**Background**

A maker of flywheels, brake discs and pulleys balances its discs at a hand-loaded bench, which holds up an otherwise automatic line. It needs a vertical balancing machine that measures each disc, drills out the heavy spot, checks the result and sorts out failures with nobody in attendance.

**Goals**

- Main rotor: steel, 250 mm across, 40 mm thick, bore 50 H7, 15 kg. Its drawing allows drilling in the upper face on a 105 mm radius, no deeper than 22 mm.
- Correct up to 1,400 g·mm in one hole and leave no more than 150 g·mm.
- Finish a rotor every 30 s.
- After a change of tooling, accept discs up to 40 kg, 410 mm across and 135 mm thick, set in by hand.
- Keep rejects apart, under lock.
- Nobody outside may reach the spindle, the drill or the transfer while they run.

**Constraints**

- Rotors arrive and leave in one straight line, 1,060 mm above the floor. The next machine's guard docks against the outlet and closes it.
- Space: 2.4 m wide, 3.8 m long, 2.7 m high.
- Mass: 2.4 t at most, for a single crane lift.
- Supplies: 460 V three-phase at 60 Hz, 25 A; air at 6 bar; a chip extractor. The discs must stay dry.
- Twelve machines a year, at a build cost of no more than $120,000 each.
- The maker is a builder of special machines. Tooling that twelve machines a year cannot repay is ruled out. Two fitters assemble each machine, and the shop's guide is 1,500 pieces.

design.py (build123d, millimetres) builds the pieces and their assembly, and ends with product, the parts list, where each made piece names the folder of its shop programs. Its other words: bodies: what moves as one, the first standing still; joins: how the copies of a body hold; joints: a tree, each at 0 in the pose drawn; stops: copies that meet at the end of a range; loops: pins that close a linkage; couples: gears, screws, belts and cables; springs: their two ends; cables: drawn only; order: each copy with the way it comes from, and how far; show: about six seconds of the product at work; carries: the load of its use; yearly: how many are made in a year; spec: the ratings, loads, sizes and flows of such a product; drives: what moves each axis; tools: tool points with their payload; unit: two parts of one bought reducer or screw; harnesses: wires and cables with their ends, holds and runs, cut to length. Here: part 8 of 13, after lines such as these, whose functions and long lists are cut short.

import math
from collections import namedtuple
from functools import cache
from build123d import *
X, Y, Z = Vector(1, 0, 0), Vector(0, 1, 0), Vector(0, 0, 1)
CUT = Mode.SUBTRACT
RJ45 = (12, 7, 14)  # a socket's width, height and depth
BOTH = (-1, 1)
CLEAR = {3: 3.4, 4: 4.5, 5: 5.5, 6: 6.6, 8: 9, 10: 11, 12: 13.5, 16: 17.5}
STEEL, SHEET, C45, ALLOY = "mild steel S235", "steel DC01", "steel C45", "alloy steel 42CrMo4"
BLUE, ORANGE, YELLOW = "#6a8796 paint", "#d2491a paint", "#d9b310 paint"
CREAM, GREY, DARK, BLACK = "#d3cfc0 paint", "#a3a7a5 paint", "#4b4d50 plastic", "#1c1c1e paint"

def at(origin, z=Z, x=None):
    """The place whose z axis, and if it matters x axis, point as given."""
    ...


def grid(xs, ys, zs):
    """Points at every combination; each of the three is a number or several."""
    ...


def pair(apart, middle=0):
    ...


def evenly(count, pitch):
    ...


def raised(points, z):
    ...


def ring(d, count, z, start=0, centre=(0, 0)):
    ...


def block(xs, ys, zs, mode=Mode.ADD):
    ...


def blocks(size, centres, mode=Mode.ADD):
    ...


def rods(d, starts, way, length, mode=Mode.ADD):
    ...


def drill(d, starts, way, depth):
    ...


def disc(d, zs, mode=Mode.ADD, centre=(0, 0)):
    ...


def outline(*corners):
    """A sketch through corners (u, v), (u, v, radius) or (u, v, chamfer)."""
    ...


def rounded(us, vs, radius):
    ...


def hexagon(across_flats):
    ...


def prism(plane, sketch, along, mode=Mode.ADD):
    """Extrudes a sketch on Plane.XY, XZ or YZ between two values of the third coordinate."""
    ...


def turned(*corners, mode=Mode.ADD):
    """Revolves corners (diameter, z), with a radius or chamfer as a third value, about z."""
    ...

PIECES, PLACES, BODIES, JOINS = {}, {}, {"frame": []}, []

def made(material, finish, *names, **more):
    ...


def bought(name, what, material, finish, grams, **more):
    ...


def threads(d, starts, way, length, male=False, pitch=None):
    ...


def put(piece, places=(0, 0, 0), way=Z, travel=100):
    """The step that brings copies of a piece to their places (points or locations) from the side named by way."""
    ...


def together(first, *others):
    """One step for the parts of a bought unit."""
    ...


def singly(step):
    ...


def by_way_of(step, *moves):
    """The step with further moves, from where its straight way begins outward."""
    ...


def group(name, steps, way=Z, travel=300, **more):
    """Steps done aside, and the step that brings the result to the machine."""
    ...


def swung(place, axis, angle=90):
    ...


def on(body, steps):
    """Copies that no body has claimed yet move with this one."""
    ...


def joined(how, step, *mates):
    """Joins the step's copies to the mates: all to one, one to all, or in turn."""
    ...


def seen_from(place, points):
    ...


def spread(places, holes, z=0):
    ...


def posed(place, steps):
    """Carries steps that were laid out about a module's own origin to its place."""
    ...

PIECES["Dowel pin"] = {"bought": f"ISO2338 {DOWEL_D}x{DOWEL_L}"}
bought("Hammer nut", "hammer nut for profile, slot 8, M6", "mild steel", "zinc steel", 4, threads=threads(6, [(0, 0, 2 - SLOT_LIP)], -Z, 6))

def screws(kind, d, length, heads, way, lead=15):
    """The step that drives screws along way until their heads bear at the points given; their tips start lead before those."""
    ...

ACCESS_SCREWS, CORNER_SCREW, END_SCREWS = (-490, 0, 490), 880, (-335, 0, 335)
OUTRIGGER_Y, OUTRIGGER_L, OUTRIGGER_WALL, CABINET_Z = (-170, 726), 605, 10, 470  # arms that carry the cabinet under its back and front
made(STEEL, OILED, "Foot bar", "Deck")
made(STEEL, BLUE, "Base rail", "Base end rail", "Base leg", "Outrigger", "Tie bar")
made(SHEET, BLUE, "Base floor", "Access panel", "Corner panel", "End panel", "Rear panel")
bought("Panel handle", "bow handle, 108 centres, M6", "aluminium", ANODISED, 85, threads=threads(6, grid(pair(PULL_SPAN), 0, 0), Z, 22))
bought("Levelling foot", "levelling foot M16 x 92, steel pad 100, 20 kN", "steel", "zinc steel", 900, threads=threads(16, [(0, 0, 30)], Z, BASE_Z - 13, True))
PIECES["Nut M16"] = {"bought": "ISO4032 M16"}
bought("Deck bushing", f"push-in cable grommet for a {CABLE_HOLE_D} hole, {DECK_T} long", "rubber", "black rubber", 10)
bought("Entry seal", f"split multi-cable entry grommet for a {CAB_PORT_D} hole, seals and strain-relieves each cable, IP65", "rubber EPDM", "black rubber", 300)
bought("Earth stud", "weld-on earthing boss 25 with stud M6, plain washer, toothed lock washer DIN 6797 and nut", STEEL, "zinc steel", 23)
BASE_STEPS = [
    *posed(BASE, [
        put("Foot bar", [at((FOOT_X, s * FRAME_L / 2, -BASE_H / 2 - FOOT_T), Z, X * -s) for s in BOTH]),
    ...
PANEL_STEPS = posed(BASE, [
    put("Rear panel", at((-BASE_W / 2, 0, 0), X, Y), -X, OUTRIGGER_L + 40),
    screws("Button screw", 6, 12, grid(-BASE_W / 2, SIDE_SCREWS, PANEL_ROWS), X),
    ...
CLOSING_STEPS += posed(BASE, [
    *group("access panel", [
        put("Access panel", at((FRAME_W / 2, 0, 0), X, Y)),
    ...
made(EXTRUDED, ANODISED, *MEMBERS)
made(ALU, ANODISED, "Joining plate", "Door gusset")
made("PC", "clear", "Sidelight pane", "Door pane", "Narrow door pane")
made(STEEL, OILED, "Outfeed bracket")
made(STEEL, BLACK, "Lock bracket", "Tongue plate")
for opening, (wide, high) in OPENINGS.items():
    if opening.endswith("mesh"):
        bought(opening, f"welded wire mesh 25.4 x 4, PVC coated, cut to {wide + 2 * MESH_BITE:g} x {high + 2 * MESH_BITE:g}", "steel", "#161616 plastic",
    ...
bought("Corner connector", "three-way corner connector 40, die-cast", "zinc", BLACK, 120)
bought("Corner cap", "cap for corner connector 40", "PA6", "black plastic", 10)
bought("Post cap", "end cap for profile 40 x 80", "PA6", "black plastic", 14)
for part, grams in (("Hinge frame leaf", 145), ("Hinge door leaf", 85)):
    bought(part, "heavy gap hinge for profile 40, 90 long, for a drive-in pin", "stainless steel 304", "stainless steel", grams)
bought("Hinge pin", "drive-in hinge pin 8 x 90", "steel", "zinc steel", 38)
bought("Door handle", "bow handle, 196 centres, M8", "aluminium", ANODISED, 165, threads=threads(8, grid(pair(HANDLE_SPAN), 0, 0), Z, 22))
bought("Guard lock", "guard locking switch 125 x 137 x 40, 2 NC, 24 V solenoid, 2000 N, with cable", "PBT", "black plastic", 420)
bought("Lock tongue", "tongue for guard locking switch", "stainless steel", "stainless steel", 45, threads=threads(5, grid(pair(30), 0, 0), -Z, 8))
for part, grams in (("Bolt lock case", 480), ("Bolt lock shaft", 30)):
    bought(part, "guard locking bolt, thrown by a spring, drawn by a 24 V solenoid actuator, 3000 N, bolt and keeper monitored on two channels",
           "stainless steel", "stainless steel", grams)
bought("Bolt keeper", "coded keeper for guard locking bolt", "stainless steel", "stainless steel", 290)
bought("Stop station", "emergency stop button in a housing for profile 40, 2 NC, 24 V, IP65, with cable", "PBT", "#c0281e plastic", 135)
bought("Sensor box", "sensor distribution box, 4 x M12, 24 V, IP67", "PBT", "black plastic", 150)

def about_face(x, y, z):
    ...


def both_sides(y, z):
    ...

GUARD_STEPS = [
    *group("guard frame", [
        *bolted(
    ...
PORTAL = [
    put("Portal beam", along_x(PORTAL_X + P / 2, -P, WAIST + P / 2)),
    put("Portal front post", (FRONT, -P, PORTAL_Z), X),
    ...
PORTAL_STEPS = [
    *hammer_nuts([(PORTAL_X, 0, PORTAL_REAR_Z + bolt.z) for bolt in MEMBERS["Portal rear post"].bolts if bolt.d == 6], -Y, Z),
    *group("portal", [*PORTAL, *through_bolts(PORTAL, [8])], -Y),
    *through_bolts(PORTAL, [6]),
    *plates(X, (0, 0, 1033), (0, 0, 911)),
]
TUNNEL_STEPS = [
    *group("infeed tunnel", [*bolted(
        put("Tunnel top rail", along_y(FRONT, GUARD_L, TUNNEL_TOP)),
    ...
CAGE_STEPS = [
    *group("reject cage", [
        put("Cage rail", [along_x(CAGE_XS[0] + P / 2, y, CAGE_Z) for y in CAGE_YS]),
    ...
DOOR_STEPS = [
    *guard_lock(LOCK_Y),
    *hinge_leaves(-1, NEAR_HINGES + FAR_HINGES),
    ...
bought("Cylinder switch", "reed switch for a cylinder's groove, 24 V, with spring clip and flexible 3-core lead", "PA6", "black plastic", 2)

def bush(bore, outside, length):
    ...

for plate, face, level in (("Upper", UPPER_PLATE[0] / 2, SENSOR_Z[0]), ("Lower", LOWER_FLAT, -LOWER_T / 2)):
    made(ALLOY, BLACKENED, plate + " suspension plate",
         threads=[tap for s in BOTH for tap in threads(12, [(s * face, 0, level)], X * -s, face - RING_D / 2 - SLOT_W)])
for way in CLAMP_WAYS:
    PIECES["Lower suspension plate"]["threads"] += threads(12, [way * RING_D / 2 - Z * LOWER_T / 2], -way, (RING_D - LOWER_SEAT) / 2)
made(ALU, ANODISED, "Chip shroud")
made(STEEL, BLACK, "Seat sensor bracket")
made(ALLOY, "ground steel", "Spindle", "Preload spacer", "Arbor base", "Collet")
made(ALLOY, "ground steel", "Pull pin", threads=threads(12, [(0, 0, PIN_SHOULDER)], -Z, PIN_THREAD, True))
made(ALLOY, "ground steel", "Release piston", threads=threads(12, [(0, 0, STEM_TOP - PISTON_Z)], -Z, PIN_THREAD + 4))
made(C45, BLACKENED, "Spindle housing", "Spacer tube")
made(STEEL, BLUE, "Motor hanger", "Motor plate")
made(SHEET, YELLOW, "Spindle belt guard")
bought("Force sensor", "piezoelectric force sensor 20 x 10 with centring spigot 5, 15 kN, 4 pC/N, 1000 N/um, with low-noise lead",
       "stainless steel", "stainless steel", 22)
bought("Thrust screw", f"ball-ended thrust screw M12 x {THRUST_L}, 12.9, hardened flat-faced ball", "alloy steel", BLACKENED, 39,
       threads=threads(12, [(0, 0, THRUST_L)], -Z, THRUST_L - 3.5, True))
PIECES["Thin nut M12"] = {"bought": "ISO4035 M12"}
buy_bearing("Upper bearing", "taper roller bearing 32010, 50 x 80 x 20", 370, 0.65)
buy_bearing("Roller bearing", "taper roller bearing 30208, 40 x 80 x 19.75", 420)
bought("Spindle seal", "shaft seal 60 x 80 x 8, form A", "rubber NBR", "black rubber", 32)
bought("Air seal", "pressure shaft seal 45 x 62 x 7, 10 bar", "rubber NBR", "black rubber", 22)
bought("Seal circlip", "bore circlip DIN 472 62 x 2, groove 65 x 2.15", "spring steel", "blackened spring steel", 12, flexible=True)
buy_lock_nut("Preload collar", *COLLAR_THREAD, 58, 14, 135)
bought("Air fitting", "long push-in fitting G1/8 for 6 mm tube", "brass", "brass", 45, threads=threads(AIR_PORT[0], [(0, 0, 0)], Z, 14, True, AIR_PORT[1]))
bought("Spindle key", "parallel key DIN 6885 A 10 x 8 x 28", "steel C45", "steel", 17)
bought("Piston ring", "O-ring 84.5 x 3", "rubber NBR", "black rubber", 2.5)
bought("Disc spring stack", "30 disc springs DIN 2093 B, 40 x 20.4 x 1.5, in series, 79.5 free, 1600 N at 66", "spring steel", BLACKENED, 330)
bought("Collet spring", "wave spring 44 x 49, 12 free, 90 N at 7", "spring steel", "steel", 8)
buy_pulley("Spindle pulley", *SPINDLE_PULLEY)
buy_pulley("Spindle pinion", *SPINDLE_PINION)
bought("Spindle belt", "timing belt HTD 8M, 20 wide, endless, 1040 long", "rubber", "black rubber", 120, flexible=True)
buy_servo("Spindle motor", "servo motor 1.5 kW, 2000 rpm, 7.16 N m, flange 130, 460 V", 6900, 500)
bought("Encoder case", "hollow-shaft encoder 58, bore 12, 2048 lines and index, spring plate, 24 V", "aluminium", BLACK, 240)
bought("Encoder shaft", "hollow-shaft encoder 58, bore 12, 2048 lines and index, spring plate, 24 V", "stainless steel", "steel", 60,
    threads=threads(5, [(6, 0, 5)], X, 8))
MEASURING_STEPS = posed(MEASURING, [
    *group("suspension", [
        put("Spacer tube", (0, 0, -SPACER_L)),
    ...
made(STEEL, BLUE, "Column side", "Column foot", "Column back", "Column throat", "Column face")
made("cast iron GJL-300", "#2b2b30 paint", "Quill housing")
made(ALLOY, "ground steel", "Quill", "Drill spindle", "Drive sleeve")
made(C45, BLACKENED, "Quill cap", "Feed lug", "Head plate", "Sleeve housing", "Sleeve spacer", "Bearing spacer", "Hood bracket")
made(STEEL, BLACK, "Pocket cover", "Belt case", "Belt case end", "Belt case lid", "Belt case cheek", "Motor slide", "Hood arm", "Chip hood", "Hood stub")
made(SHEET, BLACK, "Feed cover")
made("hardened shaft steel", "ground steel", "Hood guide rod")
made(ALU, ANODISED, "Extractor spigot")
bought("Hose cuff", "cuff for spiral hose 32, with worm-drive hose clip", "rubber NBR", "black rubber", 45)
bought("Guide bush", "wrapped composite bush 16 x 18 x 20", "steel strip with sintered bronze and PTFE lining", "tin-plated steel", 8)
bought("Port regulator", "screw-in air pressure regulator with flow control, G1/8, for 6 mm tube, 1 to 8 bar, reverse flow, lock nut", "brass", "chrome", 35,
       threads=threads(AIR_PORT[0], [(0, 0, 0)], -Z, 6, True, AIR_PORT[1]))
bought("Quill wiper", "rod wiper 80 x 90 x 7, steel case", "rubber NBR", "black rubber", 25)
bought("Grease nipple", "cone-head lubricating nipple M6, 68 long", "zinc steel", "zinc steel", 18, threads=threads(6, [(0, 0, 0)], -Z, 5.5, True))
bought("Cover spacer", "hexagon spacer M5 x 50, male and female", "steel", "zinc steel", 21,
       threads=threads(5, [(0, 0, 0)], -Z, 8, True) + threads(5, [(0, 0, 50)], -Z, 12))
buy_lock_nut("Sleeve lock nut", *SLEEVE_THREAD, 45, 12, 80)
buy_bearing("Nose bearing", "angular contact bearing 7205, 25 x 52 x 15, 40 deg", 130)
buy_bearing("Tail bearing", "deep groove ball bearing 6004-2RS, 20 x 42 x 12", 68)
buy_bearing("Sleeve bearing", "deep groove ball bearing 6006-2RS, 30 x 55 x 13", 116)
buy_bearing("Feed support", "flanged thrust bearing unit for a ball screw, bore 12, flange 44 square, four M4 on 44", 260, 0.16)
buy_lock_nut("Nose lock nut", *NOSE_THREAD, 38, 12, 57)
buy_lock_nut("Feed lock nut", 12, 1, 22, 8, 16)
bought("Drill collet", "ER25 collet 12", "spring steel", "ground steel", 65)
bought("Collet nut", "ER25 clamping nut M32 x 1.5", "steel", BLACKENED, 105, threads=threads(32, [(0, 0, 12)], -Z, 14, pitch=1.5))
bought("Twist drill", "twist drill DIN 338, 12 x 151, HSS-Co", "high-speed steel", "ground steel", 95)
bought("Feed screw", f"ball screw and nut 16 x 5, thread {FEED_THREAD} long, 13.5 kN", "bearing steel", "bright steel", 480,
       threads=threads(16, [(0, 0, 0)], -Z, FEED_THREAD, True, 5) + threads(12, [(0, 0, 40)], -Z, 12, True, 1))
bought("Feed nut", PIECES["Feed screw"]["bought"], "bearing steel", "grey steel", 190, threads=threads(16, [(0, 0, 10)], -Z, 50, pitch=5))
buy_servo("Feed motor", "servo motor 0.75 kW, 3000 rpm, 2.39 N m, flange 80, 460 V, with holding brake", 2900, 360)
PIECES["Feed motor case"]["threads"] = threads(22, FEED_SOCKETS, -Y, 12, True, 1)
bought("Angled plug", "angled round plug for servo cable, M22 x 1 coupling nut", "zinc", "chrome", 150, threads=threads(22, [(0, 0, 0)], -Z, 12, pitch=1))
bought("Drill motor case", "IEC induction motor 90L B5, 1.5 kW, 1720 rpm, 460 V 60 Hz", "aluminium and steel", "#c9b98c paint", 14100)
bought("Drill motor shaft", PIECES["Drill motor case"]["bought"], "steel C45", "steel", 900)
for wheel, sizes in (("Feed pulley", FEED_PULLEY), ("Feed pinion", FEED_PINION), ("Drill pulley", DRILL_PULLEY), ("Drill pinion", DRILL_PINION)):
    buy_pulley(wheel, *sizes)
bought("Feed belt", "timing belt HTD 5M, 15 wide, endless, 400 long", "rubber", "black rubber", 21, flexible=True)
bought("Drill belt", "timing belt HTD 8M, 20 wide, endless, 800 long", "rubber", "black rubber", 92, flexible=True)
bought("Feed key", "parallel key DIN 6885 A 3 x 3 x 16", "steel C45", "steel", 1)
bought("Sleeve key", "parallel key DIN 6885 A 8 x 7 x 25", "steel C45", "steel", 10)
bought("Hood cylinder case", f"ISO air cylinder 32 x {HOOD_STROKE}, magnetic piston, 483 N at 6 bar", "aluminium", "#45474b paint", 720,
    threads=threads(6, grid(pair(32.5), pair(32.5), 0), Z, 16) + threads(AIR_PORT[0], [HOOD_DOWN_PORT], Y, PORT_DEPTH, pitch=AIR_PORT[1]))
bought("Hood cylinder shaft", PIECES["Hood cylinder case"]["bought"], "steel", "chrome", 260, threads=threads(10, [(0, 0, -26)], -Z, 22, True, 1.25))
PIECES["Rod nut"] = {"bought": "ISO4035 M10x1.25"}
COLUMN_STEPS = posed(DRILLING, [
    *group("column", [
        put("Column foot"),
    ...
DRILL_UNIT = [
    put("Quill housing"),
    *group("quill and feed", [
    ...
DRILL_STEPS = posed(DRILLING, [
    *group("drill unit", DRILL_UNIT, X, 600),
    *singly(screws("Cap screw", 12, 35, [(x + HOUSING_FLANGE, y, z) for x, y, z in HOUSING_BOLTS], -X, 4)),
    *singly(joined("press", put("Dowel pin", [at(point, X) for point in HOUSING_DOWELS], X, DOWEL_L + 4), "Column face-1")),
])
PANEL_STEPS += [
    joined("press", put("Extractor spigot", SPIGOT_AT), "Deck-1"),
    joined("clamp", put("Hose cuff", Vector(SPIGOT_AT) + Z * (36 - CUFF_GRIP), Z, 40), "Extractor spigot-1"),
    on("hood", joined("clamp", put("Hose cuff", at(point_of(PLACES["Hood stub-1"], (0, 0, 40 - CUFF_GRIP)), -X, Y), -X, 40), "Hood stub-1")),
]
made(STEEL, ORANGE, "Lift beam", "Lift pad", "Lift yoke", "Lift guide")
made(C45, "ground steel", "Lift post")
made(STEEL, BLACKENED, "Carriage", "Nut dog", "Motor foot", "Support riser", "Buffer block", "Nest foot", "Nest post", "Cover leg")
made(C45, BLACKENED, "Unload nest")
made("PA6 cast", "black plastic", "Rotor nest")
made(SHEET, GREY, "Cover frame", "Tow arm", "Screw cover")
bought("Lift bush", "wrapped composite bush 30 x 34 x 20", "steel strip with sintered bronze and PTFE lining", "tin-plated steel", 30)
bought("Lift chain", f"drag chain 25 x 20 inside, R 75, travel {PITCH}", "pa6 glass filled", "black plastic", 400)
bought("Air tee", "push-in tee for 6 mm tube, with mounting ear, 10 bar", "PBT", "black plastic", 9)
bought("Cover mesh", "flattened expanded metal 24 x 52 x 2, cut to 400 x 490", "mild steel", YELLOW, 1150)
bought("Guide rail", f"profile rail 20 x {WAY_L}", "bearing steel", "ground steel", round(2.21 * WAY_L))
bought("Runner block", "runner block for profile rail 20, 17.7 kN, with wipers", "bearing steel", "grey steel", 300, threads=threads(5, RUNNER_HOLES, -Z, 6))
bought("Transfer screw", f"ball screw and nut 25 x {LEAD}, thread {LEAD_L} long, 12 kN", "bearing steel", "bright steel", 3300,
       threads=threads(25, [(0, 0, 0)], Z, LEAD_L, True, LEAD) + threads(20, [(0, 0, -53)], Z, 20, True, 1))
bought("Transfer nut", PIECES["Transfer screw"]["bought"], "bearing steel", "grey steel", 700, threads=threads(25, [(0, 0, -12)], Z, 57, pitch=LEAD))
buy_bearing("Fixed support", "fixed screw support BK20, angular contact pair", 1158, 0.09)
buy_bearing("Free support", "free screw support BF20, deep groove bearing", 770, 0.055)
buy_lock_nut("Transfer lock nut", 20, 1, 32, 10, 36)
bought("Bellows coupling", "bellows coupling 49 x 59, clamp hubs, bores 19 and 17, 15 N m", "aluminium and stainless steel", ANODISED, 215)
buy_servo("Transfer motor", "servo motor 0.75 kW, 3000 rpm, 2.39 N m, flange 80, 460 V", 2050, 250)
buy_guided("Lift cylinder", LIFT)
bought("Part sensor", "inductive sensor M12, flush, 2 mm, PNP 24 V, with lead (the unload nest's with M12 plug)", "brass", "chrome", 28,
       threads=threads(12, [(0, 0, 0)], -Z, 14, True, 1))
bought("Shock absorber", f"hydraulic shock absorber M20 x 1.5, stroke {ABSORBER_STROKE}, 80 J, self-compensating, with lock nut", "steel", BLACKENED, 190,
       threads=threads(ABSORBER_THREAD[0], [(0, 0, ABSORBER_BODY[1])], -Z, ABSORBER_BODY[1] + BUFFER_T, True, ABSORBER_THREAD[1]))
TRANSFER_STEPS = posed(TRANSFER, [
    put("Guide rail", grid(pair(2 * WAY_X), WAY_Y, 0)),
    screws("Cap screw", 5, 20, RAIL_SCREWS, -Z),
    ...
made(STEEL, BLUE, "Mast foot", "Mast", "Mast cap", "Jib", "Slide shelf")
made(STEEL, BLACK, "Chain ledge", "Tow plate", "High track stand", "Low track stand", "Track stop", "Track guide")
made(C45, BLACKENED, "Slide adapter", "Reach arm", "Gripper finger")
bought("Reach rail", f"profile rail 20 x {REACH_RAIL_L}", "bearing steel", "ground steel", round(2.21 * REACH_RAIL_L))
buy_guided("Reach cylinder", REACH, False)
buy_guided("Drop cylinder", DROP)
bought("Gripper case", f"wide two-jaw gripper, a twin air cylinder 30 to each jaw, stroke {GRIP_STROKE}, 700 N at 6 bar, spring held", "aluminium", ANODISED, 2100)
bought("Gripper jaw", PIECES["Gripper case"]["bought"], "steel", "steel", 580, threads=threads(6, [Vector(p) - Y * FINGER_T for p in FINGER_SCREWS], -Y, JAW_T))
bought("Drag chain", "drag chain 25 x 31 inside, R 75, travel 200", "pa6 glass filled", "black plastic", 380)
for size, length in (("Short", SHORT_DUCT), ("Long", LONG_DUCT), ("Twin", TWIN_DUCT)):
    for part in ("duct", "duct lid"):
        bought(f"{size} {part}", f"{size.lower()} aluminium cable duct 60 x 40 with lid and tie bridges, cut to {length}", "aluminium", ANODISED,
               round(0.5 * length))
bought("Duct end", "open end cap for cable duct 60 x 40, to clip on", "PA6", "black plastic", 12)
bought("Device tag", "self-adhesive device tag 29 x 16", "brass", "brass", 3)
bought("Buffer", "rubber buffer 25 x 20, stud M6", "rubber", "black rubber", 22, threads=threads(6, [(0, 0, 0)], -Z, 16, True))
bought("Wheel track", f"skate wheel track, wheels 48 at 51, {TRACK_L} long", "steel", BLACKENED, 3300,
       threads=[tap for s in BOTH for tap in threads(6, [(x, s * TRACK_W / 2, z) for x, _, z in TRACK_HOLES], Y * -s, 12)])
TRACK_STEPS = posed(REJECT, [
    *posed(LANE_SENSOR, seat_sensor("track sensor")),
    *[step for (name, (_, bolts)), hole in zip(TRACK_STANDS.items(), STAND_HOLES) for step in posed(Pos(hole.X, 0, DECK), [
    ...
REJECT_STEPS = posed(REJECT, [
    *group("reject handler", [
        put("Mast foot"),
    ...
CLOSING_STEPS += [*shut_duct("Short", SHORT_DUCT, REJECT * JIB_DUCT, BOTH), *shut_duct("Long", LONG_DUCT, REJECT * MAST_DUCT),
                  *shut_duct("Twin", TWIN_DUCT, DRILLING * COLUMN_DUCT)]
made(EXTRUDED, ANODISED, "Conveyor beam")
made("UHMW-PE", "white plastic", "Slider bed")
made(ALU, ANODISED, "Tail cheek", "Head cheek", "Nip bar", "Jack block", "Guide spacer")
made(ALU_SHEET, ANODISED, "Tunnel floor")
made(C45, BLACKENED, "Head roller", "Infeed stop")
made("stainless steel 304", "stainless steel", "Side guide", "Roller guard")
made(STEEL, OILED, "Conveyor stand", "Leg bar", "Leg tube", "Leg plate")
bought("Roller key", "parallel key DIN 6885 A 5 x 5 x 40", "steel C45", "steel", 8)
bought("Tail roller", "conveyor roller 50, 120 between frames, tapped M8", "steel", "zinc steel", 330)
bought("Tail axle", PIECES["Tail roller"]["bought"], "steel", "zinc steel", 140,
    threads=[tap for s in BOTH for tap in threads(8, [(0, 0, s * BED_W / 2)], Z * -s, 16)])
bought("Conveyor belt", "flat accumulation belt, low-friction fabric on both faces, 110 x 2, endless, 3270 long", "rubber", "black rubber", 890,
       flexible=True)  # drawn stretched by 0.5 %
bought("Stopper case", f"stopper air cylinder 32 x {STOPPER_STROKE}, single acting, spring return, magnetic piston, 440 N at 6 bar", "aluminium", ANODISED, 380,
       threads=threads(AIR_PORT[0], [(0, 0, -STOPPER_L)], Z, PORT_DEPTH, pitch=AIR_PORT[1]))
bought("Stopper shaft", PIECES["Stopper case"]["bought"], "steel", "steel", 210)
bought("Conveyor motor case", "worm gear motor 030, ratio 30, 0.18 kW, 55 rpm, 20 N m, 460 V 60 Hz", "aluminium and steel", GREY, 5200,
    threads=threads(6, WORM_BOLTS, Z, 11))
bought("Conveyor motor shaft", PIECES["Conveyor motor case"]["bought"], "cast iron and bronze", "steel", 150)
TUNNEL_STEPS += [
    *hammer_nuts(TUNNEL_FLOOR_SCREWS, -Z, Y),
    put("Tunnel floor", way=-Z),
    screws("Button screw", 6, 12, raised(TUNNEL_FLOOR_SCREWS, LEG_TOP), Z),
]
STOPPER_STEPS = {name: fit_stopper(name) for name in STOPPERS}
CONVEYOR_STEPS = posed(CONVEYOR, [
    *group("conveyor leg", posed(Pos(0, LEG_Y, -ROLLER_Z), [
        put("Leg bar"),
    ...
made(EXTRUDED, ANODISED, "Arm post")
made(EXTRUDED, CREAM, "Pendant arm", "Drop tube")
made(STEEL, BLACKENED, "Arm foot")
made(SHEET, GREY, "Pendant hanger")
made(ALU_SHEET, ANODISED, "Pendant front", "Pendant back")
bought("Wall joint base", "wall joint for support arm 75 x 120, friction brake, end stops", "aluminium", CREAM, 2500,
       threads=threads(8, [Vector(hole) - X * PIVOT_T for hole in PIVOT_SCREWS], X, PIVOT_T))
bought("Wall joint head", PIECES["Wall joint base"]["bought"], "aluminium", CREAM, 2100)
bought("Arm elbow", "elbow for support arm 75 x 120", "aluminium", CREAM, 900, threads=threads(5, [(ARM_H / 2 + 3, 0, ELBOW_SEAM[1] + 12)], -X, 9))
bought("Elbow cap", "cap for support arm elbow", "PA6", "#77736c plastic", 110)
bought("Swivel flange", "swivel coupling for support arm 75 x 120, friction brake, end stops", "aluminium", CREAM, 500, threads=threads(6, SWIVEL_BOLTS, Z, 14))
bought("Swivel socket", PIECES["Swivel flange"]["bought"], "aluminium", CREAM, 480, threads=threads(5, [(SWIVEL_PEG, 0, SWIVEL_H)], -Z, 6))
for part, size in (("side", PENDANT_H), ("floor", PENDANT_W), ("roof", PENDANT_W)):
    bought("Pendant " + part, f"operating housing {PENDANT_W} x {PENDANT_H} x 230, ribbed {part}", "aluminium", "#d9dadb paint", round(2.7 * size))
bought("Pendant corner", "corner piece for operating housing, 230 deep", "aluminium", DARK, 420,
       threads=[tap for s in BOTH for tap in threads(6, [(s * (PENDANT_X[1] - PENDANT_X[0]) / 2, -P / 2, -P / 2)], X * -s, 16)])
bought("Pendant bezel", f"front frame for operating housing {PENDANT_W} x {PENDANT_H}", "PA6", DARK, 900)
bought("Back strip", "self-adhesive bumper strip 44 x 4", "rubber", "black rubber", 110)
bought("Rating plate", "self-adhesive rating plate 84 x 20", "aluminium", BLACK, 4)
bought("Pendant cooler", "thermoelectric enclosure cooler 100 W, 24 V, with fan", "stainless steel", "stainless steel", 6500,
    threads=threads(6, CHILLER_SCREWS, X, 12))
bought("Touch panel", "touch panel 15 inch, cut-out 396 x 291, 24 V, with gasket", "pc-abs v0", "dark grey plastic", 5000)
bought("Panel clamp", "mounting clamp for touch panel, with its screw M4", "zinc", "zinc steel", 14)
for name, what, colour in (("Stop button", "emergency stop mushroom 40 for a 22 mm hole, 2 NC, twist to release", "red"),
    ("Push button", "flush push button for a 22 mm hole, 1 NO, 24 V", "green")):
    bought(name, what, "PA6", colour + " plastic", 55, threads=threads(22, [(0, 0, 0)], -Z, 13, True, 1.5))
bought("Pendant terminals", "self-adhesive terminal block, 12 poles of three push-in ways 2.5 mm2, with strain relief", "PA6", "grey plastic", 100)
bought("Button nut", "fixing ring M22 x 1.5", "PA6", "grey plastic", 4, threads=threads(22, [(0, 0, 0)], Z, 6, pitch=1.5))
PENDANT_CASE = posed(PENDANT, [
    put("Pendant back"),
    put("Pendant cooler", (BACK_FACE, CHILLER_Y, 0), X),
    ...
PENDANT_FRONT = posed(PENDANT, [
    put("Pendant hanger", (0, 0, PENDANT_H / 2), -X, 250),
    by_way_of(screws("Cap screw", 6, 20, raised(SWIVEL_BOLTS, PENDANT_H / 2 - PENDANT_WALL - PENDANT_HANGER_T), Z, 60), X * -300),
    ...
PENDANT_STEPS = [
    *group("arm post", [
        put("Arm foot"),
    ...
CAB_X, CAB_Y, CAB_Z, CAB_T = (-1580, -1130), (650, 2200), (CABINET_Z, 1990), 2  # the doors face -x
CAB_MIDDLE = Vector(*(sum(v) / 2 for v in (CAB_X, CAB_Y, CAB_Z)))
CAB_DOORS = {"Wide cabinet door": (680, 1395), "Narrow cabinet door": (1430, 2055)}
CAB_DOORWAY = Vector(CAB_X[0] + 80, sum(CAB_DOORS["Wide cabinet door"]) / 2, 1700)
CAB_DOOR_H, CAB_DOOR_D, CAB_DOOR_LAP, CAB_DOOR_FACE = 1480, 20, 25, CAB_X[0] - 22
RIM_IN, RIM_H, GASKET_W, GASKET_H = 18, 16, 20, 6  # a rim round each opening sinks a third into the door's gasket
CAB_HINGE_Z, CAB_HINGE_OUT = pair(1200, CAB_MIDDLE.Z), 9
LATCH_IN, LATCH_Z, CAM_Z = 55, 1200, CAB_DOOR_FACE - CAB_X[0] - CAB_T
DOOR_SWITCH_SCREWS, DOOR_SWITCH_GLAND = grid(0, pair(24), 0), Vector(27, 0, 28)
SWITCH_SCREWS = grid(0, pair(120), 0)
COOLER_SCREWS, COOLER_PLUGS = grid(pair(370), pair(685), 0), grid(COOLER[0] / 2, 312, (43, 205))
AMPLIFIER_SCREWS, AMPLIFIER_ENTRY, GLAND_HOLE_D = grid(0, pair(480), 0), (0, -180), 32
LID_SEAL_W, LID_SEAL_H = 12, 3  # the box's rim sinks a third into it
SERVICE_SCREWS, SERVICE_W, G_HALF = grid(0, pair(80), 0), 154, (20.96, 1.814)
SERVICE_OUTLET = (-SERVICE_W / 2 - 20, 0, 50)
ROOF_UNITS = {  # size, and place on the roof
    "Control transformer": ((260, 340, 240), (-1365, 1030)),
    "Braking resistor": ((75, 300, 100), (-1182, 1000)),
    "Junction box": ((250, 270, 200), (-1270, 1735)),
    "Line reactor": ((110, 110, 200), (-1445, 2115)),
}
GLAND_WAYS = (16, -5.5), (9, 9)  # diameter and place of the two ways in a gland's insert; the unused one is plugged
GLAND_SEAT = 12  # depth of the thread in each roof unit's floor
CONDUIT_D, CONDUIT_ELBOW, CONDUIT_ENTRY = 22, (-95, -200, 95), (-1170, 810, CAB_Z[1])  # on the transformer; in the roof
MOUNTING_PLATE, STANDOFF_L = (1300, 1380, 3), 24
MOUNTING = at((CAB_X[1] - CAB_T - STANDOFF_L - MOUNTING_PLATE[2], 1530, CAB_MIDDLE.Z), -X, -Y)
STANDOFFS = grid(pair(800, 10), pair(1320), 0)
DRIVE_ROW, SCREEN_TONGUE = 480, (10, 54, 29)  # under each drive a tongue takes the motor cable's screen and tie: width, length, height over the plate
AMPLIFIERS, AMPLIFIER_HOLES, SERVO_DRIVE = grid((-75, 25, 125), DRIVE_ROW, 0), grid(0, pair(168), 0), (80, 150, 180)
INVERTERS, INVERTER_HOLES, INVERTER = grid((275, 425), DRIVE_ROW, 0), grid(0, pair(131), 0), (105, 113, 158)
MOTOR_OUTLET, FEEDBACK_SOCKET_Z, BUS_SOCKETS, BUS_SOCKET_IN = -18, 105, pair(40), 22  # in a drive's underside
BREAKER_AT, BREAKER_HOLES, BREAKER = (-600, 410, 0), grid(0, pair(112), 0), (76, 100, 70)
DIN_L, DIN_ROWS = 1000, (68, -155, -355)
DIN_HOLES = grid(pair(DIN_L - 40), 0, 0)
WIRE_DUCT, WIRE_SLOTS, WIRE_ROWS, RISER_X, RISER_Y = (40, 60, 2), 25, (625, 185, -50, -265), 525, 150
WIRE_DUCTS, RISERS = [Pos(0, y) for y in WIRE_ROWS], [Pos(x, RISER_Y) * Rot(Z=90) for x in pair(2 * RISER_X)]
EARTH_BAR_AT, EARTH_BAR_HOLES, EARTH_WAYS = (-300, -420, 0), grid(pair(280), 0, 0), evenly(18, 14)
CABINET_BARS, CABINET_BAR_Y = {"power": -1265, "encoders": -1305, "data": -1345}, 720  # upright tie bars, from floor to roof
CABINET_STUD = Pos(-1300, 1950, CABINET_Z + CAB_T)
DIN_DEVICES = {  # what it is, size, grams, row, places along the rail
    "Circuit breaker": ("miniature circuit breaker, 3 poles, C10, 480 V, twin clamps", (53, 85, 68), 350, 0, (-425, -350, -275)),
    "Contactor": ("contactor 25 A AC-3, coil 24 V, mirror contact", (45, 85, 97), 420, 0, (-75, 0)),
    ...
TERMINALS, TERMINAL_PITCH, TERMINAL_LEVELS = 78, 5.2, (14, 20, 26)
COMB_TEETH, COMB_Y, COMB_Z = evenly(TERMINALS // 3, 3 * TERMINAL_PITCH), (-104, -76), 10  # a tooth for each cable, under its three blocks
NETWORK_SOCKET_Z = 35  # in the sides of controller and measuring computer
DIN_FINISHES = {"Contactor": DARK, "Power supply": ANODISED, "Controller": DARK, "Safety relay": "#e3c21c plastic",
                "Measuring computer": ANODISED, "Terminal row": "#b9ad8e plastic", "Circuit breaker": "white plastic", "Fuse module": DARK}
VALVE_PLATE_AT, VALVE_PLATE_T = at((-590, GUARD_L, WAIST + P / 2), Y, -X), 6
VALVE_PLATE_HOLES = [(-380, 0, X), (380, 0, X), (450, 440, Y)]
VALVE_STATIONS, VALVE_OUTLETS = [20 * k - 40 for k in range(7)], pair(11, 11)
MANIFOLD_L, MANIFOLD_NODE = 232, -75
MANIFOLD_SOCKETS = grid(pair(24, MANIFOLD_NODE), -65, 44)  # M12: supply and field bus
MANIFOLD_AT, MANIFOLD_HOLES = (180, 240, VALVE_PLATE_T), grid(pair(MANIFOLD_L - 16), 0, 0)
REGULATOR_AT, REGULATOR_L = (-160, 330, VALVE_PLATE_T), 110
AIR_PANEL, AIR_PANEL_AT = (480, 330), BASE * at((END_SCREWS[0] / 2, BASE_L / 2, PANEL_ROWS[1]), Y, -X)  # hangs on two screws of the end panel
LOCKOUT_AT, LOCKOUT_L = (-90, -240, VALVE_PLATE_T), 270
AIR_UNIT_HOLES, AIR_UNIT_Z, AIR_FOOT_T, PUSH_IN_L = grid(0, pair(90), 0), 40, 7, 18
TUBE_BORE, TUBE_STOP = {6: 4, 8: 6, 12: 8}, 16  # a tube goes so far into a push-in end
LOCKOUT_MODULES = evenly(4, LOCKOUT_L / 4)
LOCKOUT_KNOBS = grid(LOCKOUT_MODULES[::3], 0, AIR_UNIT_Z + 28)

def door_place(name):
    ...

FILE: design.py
def roof_unit(name, slots=0, slot_h=6):
    """A sheet case on z = 0 with a lid, and rows of vents in its sides."""
    w, length, h = ROOF_UNITS[name][0]
    with BuildPart() as case:
        prism(Plane.XY, rounded(w, length, 4), (0, h))
        prism(Plane.XY, rounded(w + 4, length + 4, 6), (h - 14, h))
        if slots:
            zs = [h - 26 - 2 * slot_h * k for k in range(slots)]
            blocks((w / 3, 6, slot_h), grid(pair(0.4 * w), pair(length), zs), CUT)
            blocks((6, length / 3, slot_h), grid(pair(w), pair(0.4 * length), zs), CUT)
        drill(6, grid(0, pair(length - 30), 0), Z, 12)
        disc(GLAND_HOLE_D, (0, GLAND_SEAT), CUT)  # M32 x 1.5
    return case.part


def make_control_transformer():
    x, y, z = CONDUIT_ELBOW
    with BuildPart() as case:
        add(roof_unit("Control transformer"))
        rods(30, [(x, y - 15, z)], Y, 50)
        rods(26, [CONDUIT_ELBOW], X, 60)
    return case.part


def make_braking_resistor():
    return roof_unit("Braking resistor", 7, 5)


def make_junction_box():
    return roof_unit("Junction box")


def make_line_reactor():
    return roof_unit("Line reactor", 9, 10)


def make_roof_gland():
    """Screws up through the roof, whose underside is z = 0, into a unit's floor."""
    with BuildPart() as gland:
        turned((0, 10), (GLAND_HOLE_D, 10), (GLAND_HOLE_D, 0), (34, 0), (34, -26, 2), (0, -26))
        for zs in ((-6, 0), (-22, -10)):
            prism(Plane.XY, hexagon(36), zs)
        for d, x in GLAND_WAYS:
            disc(d, (-26, 10), CUT, (x, 0))
    return gland.part


def make_plate_standoff():
    return bush(8, 35, STANDOFF_L)


def panel_screws():
    """Where the heads bear on the units, rails and ducts of the mounting plate."""
    return (spread(AMPLIFIERS, AMPLIFIER_HOLES, 4) + spread(INVERTERS, INVERTER_HOLES, 4) + spread([BREAKER_AT], BREAKER_HOLES, 4)
            + spread(grid(0, DIN_ROWS, 0), DIN_HOLES, 1) + spread([EARTH_BAR_AT], EARTH_BAR_HOLES, 4)
            + [point for place in WIRE_DUCTS + RISERS for point in seen_from(place, raised(DIN_HOLES, WIRE_DUCT[2]))])


def make_mounting_plate():
    """Tapped M5 through its 3 mm, as such plates are: nearly four turns, for units of 2.2 kg at most."""
    w, h, t = MOUNTING_PLATE
    with BuildPart() as plate:
        block(w, h, (-t, 0))
        drill(CLEAR[8], STANDOFFS, -Z, t)
        drill(5, raised(panel_screws(), 0), -Z, t)
        drill_for_mounts("Mounting plate-1", t)
    return plate.part


def make_wiring_duct():
    """Its fingers are broken out where other ducts may meet it."""
    w, h, t = WIRE_DUCT
    with BuildPart() as channel:
        block(DIN_L, w, (0, h))
        block(DIN_L, w - 2 * t, (t, h), CUT)
        blocks((13, w, h), grid([WIRE_SLOTS * k for k in range(-19, 20)], 0, h / 2 + 2 * t), CUT)
        blocks((2 * WIRE_SLOTS, w, h), grid([row - RISER_Y for row in WIRE_ROWS], 0, h / 2 + 2 * t), CUT)
        drill(CLEAR[5], DIN_HOLES, Z, t)
    return channel.part


def make_wiring_duct_lid():
    w, h, _ = WIRE_DUCT
    with BuildPart() as lid:
        block(DIN_L, w + 3, (h - 6, h + 1.5))
        block(DIN_L, w, (0, h), CUT)
    return lid.part


def make_earth_bar():
    with BuildPart() as bar:
        block(296, 12, (0, 4))
        block(260, 12, (0, 14))
        rods(7, grid(EARTH_WAYS, 0, 14), Z, 4)  # clamping screws
        drill(5.5, grid(EARTH_WAYS, -6, 8), Y, 12)
        drill(CLEAR[5], EARTH_BAR_HOLES, Z, 4)
    return bar.part


def panel_unit(size, holes):
    """Its back lies on z = 0; the screws go through a flange 4 thick above and below."""
    w, h, depth = size
    block(w, h + 30, (0, 4))
    prism(Plane.XZ, outline((-w / 2, 0), (w / 2, 0), (w / 2, depth, 4), (-w / 2, depth, 4)), h)
    drill(CLEAR[5], holes, Z, 4)

def heat_sink(size):
    """Upright air ways between the fins at a unit's back."""
    w, h, _ = size
    blocks((5, h, 14), grid([10 * k for k in range(1 - w // 20, w // 20)], 0, 11), CUT)


def drive_underside(size):
    """The tongue for the motor cable, and two RJ45 sockets for the field bus."""
    (_, h, depth), (w, length, top) = size, SCREEN_TONGUE
    block(pair(w, MOTOR_OUTLET), (-h / 2 - length, -h / 2), (top - 2, top))
    blocks((RJ45[0], 2 * RJ45[2], RJ45[1]), grid(BUS_SOCKETS, -h / 2, depth - BUS_SOCKET_IN), CUT)


def make_servo_drive():
    _, h, depth = SERVO_DRIVE
    with BuildPart() as unit:
        panel_unit(SERVO_DRIVE, AMPLIFIER_HOLES)
        heat_sink(SERVO_DRIVE)
        drive_underside(SERVO_DRIVE)
        blocks((26, 2, 8), [(0, -h / 2, FEEDBACK_SOCKET_Z)], CUT)  # D-sub 15
        block(56, (48, 66), (depth - 2, depth), CUT)  # display
        rods(8, grid((-21, -7, 7, 21), 36, depth), Z, 1.5)  # keys
    return unit.part


def make_inverter():
    w, _, depth = INVERTER
    with BuildPart() as unit:
        panel_unit(INVERTER, INVERTER_HOLES)
        heat_sink(INVERTER)
        drive_underside(INVERTER)
        block(60, (26, 46), (depth - 2, depth), CUT)  # display
        blocks((14, 9, 3), grid(pair(56), (12, -4), depth))  # keys
        disc(26, (depth, depth + 5), centre=(0, 4))
        block(w, (-21, -20), (depth - 1, depth), CUT)  # seam of the terminal cover
    return unit.part


def make_main_breaker():
    _, h, depth = BREAKER
    with BuildPart() as unit:
        panel_unit(BREAKER, BREAKER_HOLES)
        drill(11, grid((-25, 0, 25), pair(h - 20), depth), -Z, 20)  # terminal screws
        block(60, 56, (depth, depth + 24))  # cable operator over the toggle
    return unit.part


def make_din_rail():
    """Top hat 35 x 7.5."""
    with BuildPart() as rail:
        block(DIN_L, 27, (0, 7.5))
        block(DIN_L, 35, (6.5, 7.5))
        block(DIN_L, 25, (1, 7.5), CUT)
        drill(CLEAR[5], DIN_HOLES, Z, 1)
    return rail.part


def din_device(name, front, ways, screw_d=7):
    """A case that hooks on the rail, with a raised front between two rows of terminal screws; gives the level of that front."""
    w, h, depth = DIN_DEVICES[name][1]
    block(w, h, (4, 0.7 * depth))
    block(w, front, (4, depth))
    block(w, 35, (6.5, 7.5), CUT)
    block(w, 31, (0, 7.5), CUT)
    drill(screw_d, grid(ways, pair((h + front) / 2), 0.7 * depth), -Z, 6)
    return depth


def make_circuit_breaker():
    with BuildPart() as breaker:
        face = din_device("Circuit breaker", 45, evenly(3, 17.5))
        blocks((8, 8, 12), grid(evenly(3, 17.5), 6, face))
        block(48, (3, 9), (face + 6, face + 11))  # the toggles' tie bar
    return breaker.part


def make_contactor():
    with BuildPart() as contactor:
        face = din_device("Contactor", 45, evenly(4, 10.5))
        block(24, 14, (face - 3, face), CUT)
        block(8, 8, (face - 3, face))  # shows the armature's position
    return contactor.part


def make_power_supply():
    with BuildPart() as supply:
        face = din_device("Power supply", 95, evenly(6, 12))
        blocks((65, 4, 6), grid(0, evenly(7, 9), face), CUT)  # vents
    return supply.part


def make_fuse_module():
    with BuildPart() as module:
        face = din_device("Fuse module", 56, evenly(8, 8), 4)
        rods(5, grid(evenly(8, 8), 0, face), Z, 1.5)  # a reset key for each channel
    return module.part


def network_sockets(name, sides, ys):
    blocks((2 * RJ45[2], *RJ45[:2]), grid([s * DIN_DEVICES[name][1][0] / 2 for s in sides], ys, NETWORK_SOCKET_Z), CUT)


def make_controller():
    with BuildPart() as controller:
        face = din_device("Controller", 64, evenly(24, 7), 4)
        blocks((90, 4, 2), grid(0, pair(48), face), CUT)  # rows of lamps
        block((-46, -30), 14, (face - 12, face), CUT)  # service socket
        network_sockets("Controller", (1,), pair(56))
    return controller.part


def make_safety_relay():
    with BuildPart() as relay:
        face = din_device("Safety relay", 60, evenly(12, 5), 3.5)
        drill(3, grid(-5, evenly(4, 8), face), -Z, 1)  # lamps
    return relay.part


def make_measuring_computer():
    with BuildPart() as computer:
        face = din_device("Measuring computer", 86, evenly(8, 7), 4)
        blocks((5, 86, 24), grid([x + 30 for x in evenly(12, 10)], 0, face), CUT)  # cooling fins
        blocks((16, 14, 24), grid((-76, -50), pair(30), face), CUT)  # USB sockets
        network_sockets("Measuring computer", BOTH, -28)
    return computer.part


def make_terminal_row():
    with BuildPart() as row:
        face = din_device("Terminal row", 24, evenly(TERMINALS, TERMINAL_PITCH), 3.5)
        blocks((0.6, 24, 4), grid(evenly(TERMINALS + 1, TERMINAL_PITCH), 0, face), CUT)
        block(TERMINALS * TERMINAL_PITCH, (COMB_Y[1], -20), (COMB_Z - 2, COMB_Z))
        blocks((8, COMB_Y[1] - COMB_Y[0], 2), grid(COMB_TEETH, sum(COMB_Y) / 2, COMB_Z - 1))
    return row.part


def make_air_service_unit():
    """Filter-regulator with gauge, and lubricator along x; the bracket lies on z = 0."""
    with BuildPart() as unit:
        block(20, 104, (0, 20))
        block(SERVICE_W, 60, (15, 85))
        rods(58, grid(pair(84), -147, 50), Y, 117)  # bowls
        rods(46, [(-42, 30, 50)], Y, 70)
        rods(42, [(-42, 0, 85)], Z, 23)
        prism(Plane.YZ, Pos(0, 50) * hexagon(24), (-SERVICE_W / 2 - 8, -SERVICE_W / 2))
        rods(21, [SERVICE_OUTLET], X, 20)
        drill(G_HALF[0], [(SERVICE_W / 2, 0, 50)], -X, 14)  # G1/2 port
        for d, depth in ((12, TUBE_STOP), (TUBE_BORE[12], SERVICE_W + 20)):
            drill(d, [SERVICE_OUTLET], X, depth)
        drill(6, SERVICE_SCREWS, Z, 12)
    return unit.part


def make_valve_plate():
    with BuildPart() as plate:
        prism(Plane.XY, outline((-420, -16, 6), (420, -16, 6), (420, 400), (468, 400, 6), (468, 480, 6), (-420, 480, 6)), (0, VALVE_PLATE_T))
        drill(CLEAR[6], raised(VALVE_PLATE_HOLES, 0), Z, VALVE_PLATE_T)
        drill(5, spread([MANIFOLD_AT], MANIFOLD_HOLES) + spread([REGULATOR_AT], AIR_UNIT_HOLES), Z, VALVE_PLATE_T)
        drill_for_mounts("Valve plate-1", VALVE_PLATE_T)
    return plate.part


def make_air_panel():
    w, h = AIR_PANEL
    with BuildPart() as plate:
        prism(Plane.XY, rounded(w, (14 - h, 14), 6), (0, VALVE_PLATE_T))
        drill(CLEAR[6], grid(pair(END_SCREWS[2]), 0, 0), Z, VALVE_PLATE_T)
        drill(5, spread([LOCKOUT_AT], AIR_UNIT_HOLES), Z, VALVE_PLATE_T)
    return plate.part


def air_unit(length, modules, tube):
    """Modules in a row along x on a wall bracket, with a push-in end for the tube at each end."""
    block(24, 108, (0, AIR_FOOT_T))
    block(24, 40, (0, AIR_UNIT_Z))
    block(length, 44, pair(44, AIR_UNIT_Z))
    for x in evenly(modules, length / modules):
        prism(Plane.XY, rounded(pair(length / modules - 6, x), 60, 5), pair(56, AIR_UNIT_Z))
    rods(tube + 8, [(-length / 2 - PUSH_IN_L, 0, AIR_UNIT_Z)], X, length + 2 * PUSH_IN_L)
    drill(TUBE_BORE[tube], [(-length, 0, AIR_UNIT_Z)], X, 2 * length)
    for s in BOTH:
        drill(tube, [(s * (length / 2 + PUSH_IN_L), 0, AIR_UNIT_Z)], X * -s, TUBE_STOP)
    drill(CLEAR[5], AIR_UNIT_HOLES, Z, AIR_FOOT_T)


def make_air_lockout_unit():
    """From +x: the hand valve, the pressure switch, the soft start and dump valve with its coil, and the regulator; both valves have silencers."""
    (regulator, dump, switch, hand), knob = LOCKOUT_MODULES, air_knob()
    with BuildPart() as unit:
        air_unit(LOCKOUT_L, len(LOCKOUT_MODULES), 12)
        blocks((30, 50, 36), grid((dump, switch), 55, AIR_UNIT_Z))
        rods(24, grid((dump, hand), -30, AIR_UNIT_Z), -Y, 55)
        rods(42, [(regulator, -30, AIR_UNIT_Z)], -Y, 30)
        with Locations(LOCKOUT_KNOBS):
            add(knob)
    return unit.part


def air_knob():
    with BuildPart() as knob:
        turned((0, 0), (46, 0), (42, 32, 4), (0, 32))
        drill(8, ring(48, 8, 8), Z, 24)
    return knob.part


def make_arbor_regulator():
    """The regulator with its knob and gauge toward +x, the pressure switch toward -x."""
    switch, regulator = evenly(2, REGULATOR_L / 2)
    with BuildPart() as unit:
        air_unit(REGULATOR_L, 2, 6)
        rods(30, [(regulator, 30, AIR_UNIT_Z)], Y, 60)
        rods(42, [(regulator, 0, AIR_UNIT_Z + 28)], Z, 20)
        blocks((30, 50, 36), [(switch, 55, AIR_UNIT_Z)])
    return unit.part


def make_valve_manifold():
    with BuildPart() as manifold:
        block(MANIFOLD_L, 110, (0, 22))
        blocks((18, 104, 40), grid(VALVE_STATIONS, 0, 42))
        block(pair(46, MANIFOLD_NODE), 110, (22, 66))  # field bus node
        rods(12, MANIFOLD_SOCKETS, Y, 10)
        rods(10, grid(VALVE_STATIONS, -55, VALVE_OUTLETS)[:-1], -Y, 14)  # the last valve has one outlet
        rods(18, grid(MANIFOLD_L / 2, (-36, 0, 36), 11), X, PUSH_IN_L)  # the supply between two silencers
        drill(5, grid(VALVE_STATIONS, pair(70), 62), -Z, 2)  # manual overrides
        drill(CLEAR[5], MANIFOLD_HOLES, Z, 22)
        drill(10, raised(MANIFOLD_HOLES, 14), Z, 8)
    return manifold.part


made(SHEET, BLUE, "Cabinet body", "Cabinet near end", "Cabinet far end", "Cabinet front", "Cabinet leg", *CAB_DOORS)
made(SHEET, BLUE, "Amplifier box", "Amplifier box end", "Amplifier lid")
made("galvanised steel DX51D", "zinc steel", "Mounting plate")
made(STEEL, BLUE, "Plate standoff")
made(STEEL, "#c9b98c paint", "Valve plate", "Air panel")
for door in CAB_DOORS:
    bought(door + " seal", f"polyurethane gasket {GASKET_W} x {GASKET_H}, foamed in place", "foam", "black rubber", 150)
    made(SHEET, BLUE, door + " rim")
for part, grams in (("Cabinet hinge lug", 115), ("Cabinet hinge knuckle", 35)):
    bought(part, "weld-on cabinet hinge 14 x 90, for a drive-in pin", STEEL, BLUE, grams)
bought("Latch boss", "key-locking quarter-turn latch with L handle, M22, with friction O-ring", "zinc", BLACK, 70,
       threads=threads(22, [(0, 0, 0)], -Z, 20, True, 1.5))
bought("Door interlock switch", "cabinet door interlock switch, plunger, positive opening, 24 V 6 A, defeated by a tool, with cable", "PBT", "black plastic", 110,
       threads=threads(6, DOOR_SWITCH_SCREWS, Z, 12))

bought("Latch handle", PIECES["Latch boss"]["bought"], "zinc", BLACK, 260, threads=threads(6, [(0, 0, CAM_Z - 3.8)], Z, 15))
bought("Print pocket", "self-adhesive pocket for wiring diagrams 340 x 400 x 80", "ABS", "white plastic", 1500)
bought("Latch cam", "cam 42 for quarter-turn latch, square 8", "mild steel", "zinc steel", 30)
bought("Main switch base", "flange handle for main breaker, lockable, over-centre spring", "zinc", "#3a2a26 paint", 600, threads=threads(6, SWITCH_SCREWS, Z, 12))
bought("Main switch lever", PIECES["Main switch base"]["bought"], "zinc", GREY, 260)
bought("Cabinet cooler", "cabinet cooling unit 800 W, 400 x 725 x 260, 230 V", "mild steel, with compressor and fans", "#e2e2de paint", 33150,
    threads=threads(6, COOLER_SCREWS, Z, 12))
for unit, what, finish, grams in (("Control transformer", "control transformer 460 to 230 V, 2 kVA, potted in its case", "#7f949e paint", 27000),
    ("Braking resistor", "braking resistor 100 ohm, 400 W, in a vented case", "zinc steel", 1800),
                                  ("Junction box", "junction box 250 x 270 x 200 with supply terminals", BLUE, 5200), ("Line reactor",
                                      "line reactor 20 A, 3 phases, in a vented case", CREAM, 5500)):
    bought(unit, what, "steel and copper", finish, grams,
           threads=threads(6, grid(0, pair(ROOF_UNITS[unit][0][1] - 30), 0), Z, 12) + threads(GLAND_HOLE_D, [(0, 0, 0)], Z, 12, pitch=1.5))
bought("Roof gland", "cable gland M32 x 1.5, IP68, with strain relief and a rubber insert for 16 and 9", "PA6", "grey plastic", 20,
       threads=threads(GLAND_HOLE_D, [(0, 0, 0)], Z, 10, True, 1.5))
bought("Servo drive", "servo drive to 1.5 kW, 460 V, safe torque off", "pc-abs v0", DARK, 2200)
bought("Inverter", "frequency inverter to 1.5 kW, 460 V, safe torque off, heat sink with fan", "pc-abs v0", DARK, 1700)
bought("Main breaker", "moulded-case breaker, 3 poles, 25 A, with cable operator and shunt trip 24 V", "pc-abs v0", "black plastic", 1100)
bought("DIN rail", f"top hat rail 35 x 7.5, cut to {DIN_L}", "steel", "zinc steel", 340)
for unit, (what, _, grams, _, _) in DIN_DEVICES.items():
    bought(unit, what + ", with rail clip", "pc-abs v0", DIN_FINISHES[unit], grams)
bought("Air service unit", "filter-regulator with gauge and lubricator, inlet G1/2, push-in outlet for 12 mm hose, 3000 L/min", "aluminium, zinc and pc",
       "#2f7f86 paint", 1450, threads=threads(6, SERVICE_SCREWS, Z, 12) + threads(G_HALF[0], [(SERVICE_W / 2, 0, 50)], -X, 14, pitch=G_HALF[1]))
bought("Valve manifold", "valve manifold, five 5/2, one double 3/2 and one 3/2 solenoid valves, 24 V, field bus", "aluminium", CREAM, 1900)
bought("Air lockout unit", "air unit for 12 mm hose: lockable hand valve, pressure switch, soft start and dump valve 24 V, regulator", "aluminium",
       "#e2e2de paint", 1950)
bought("Arbor regulator", "air regulator for 6 mm tube, 10 bar, with reverse flow, gauge and pressure switch 24 V", "aluminium", "#e2e2de paint", 600)
PIECES["Nut M6"] = {"bought": "ISO4032 M6"}
made("FR4", "green plastic", "Amplifier board")
PIECES["Clinch nut"] = {"bought": "CLINCH M5"}
PIECES["Board standoff"] = {"bought": "STANDOFF M3x10"}
bought("Small bushing", f"sealing grommet for a {GLAND_HOLE_D} hole and conduit {CONDUIT_D}, IP65", "rubber EPDM", "black rubber", 5)
bought("Amplifier lid seal", f"polyurethane gasket {LID_SEAL_W} x {LID_SEAL_H}, foamed in place", "foam", "black rubber", 20)
bought("Wiring duct", f"slotted wiring duct 40 x 60, cut to {DIN_L}", "PVC", "grey plastic", 330)
bought("Wiring duct lid", f"lid for wiring duct 40, to clip on, cut to {DIN_L}", "PVC", "grey plastic", 110)
bought("Earth bar", "earth bar, 18 ways to 16 mm2", "brass", "brass", 360)

CAB_HINGES = {name: [Pos(CAB_DOOR_FACE, y0 - CAB_HINGE_OUT, z) for z in CAB_HINGE_Z] for name, (y0, _) in CAB_DOORS.items()}
DOOR_STUDS = {name: at((CAB_DOOR_FACE + CAB_T, y0 + 80, 580), X) for name, (y0, _) in CAB_DOORS.items()}
LATCHES = {name: at((CAB_DOOR_FACE, y1 - LATCH_IN, LATCH_Z), -X, -Y) for name, (_, y1) in CAB_DOORS.items()}


def from_inside(piece, place, holes, length=12):
    """A unit on the cabinet's wall, screwed from within."""
    return posed(place, [put(piece), screws("Button screw", 6, length, raised(holes, -CAB_T), Z)])


def through_door(step, *moves):
    """Each copy is handed in through the wide door, and makes any moves on its way from there."""
    return [by_way_of(one, *moves, CAB_DOORWAY - sum(moves, PLACES[one["put"][0]].position + one["from"] * one["travel"]), X * -400) for one in singly(step)]


def fit_din_rail(row):
    devices = [(unit, x, size[0]) for unit, (_, size, _, on_row, xs) in DIN_DEVICES.items() if on_row == row for x in xs]
    return [put("DIN rail", (0, DIN_ROWS[row], 0)),
            *[joined("clamp", put(unit, (x, DIN_ROWS[row], 0), X, DIN_L / 2 - x + w), f"DIN rail-{row + 1}") for unit, x, w in devices]]


def hang_cabinet_door(name):
    body, place = name.lower(), door_place(name)
    return on(body, group(body, [
        put(name, place),
        joined("weld", put("Earth stud", DOOR_STUDS[name], X, 30), name + "-1"),
        joined("weld", put("Cabinet hinge knuckle", CAB_HINGES[name], -Y), name + "-1"),
        *posed(LATCHES[name], [
            together(put("Latch boss"), on(body + " latch", put("Latch handle"))),
            put("Button nut", at((0, 0, -CAB_T), -Z), -Z),
            *on(body + " latch", [put("Latch cam", way=-Z), screws("Button screw", 6, 12, [(0, 0, CAM_Z - 4)], Z)]),
        ]),
    ], path=[Y * -14, X * -100], turn=swung(Pos(CAB_X[0] + CAB_T, CAB_DOORS[name][1] - CAB_DOOR_LAP), -Z, 3)))


CABINET_SHELL = [  # welded, dressed and painted empty
    put("Cabinet body"),
    joined("weld", put("Cabinet near end", way=-Y), "Cabinet body-1"),
    joined("weld", put("Cabinet far end", way=Y), "Cabinet body-1"),
    joined("weld", put("Cabinet leg", [Pos(CAB_MIDDLE.X, CAB_Y[0], CABINET_Z), about_face(CAB_MIDDLE.X, CAB_Y[1], CABINET_Z)], -Z), "Cabinet body-1"),
    joined("weld", put("Earth stud", CABINET_STUD, Z, 30), "Cabinet body-1"),
    joined("weld", put("Tie bar", grid(list(CABINET_BARS.values()), CABINET_BAR_Y, CAB_MIDDLE.Z), -X, 400), "Cabinet body-1"),
    posed(MOUNTING, joined("weld", put("Plate standoff", raised(STANDOFFS, -STANDOFF_L - MOUNTING_PLATE[2]), Z, 450), "Cabinet body-1")),
    joined("weld", put("Cabinet front", way=-X), "Cabinet body-1", "Cabinet near end-1", "Cabinet far end-1"),
    *[joined("weld", put(name + " rim", door_place(name) * half, -X, 30), "Cabinet front-1") for name in CAB_DOORS for half in both_sides(0, 0)],
    *[joined("weld", put("Cabinet hinge lug", hinges, -X), "Cabinet front-1") for hinges in CAB_HINGES.values()],
]
PLATE_STEPS = posed(MOUNTING, [
    put("Mounting plate"),
    *[step for row in range(len(DIN_ROWS)) for step in fit_din_rail(row)],
    put("Servo drive", AMPLIFIERS), put("Inverter", INVERTERS), put("Main breaker", BREAKER_AT),
    put("Wiring duct", WIRE_DUCTS + RISERS), put("Earth bar", EARTH_BAR_AT),
    screws("Button screw", 5, 12, panel_screws(), -Z, 60),
])
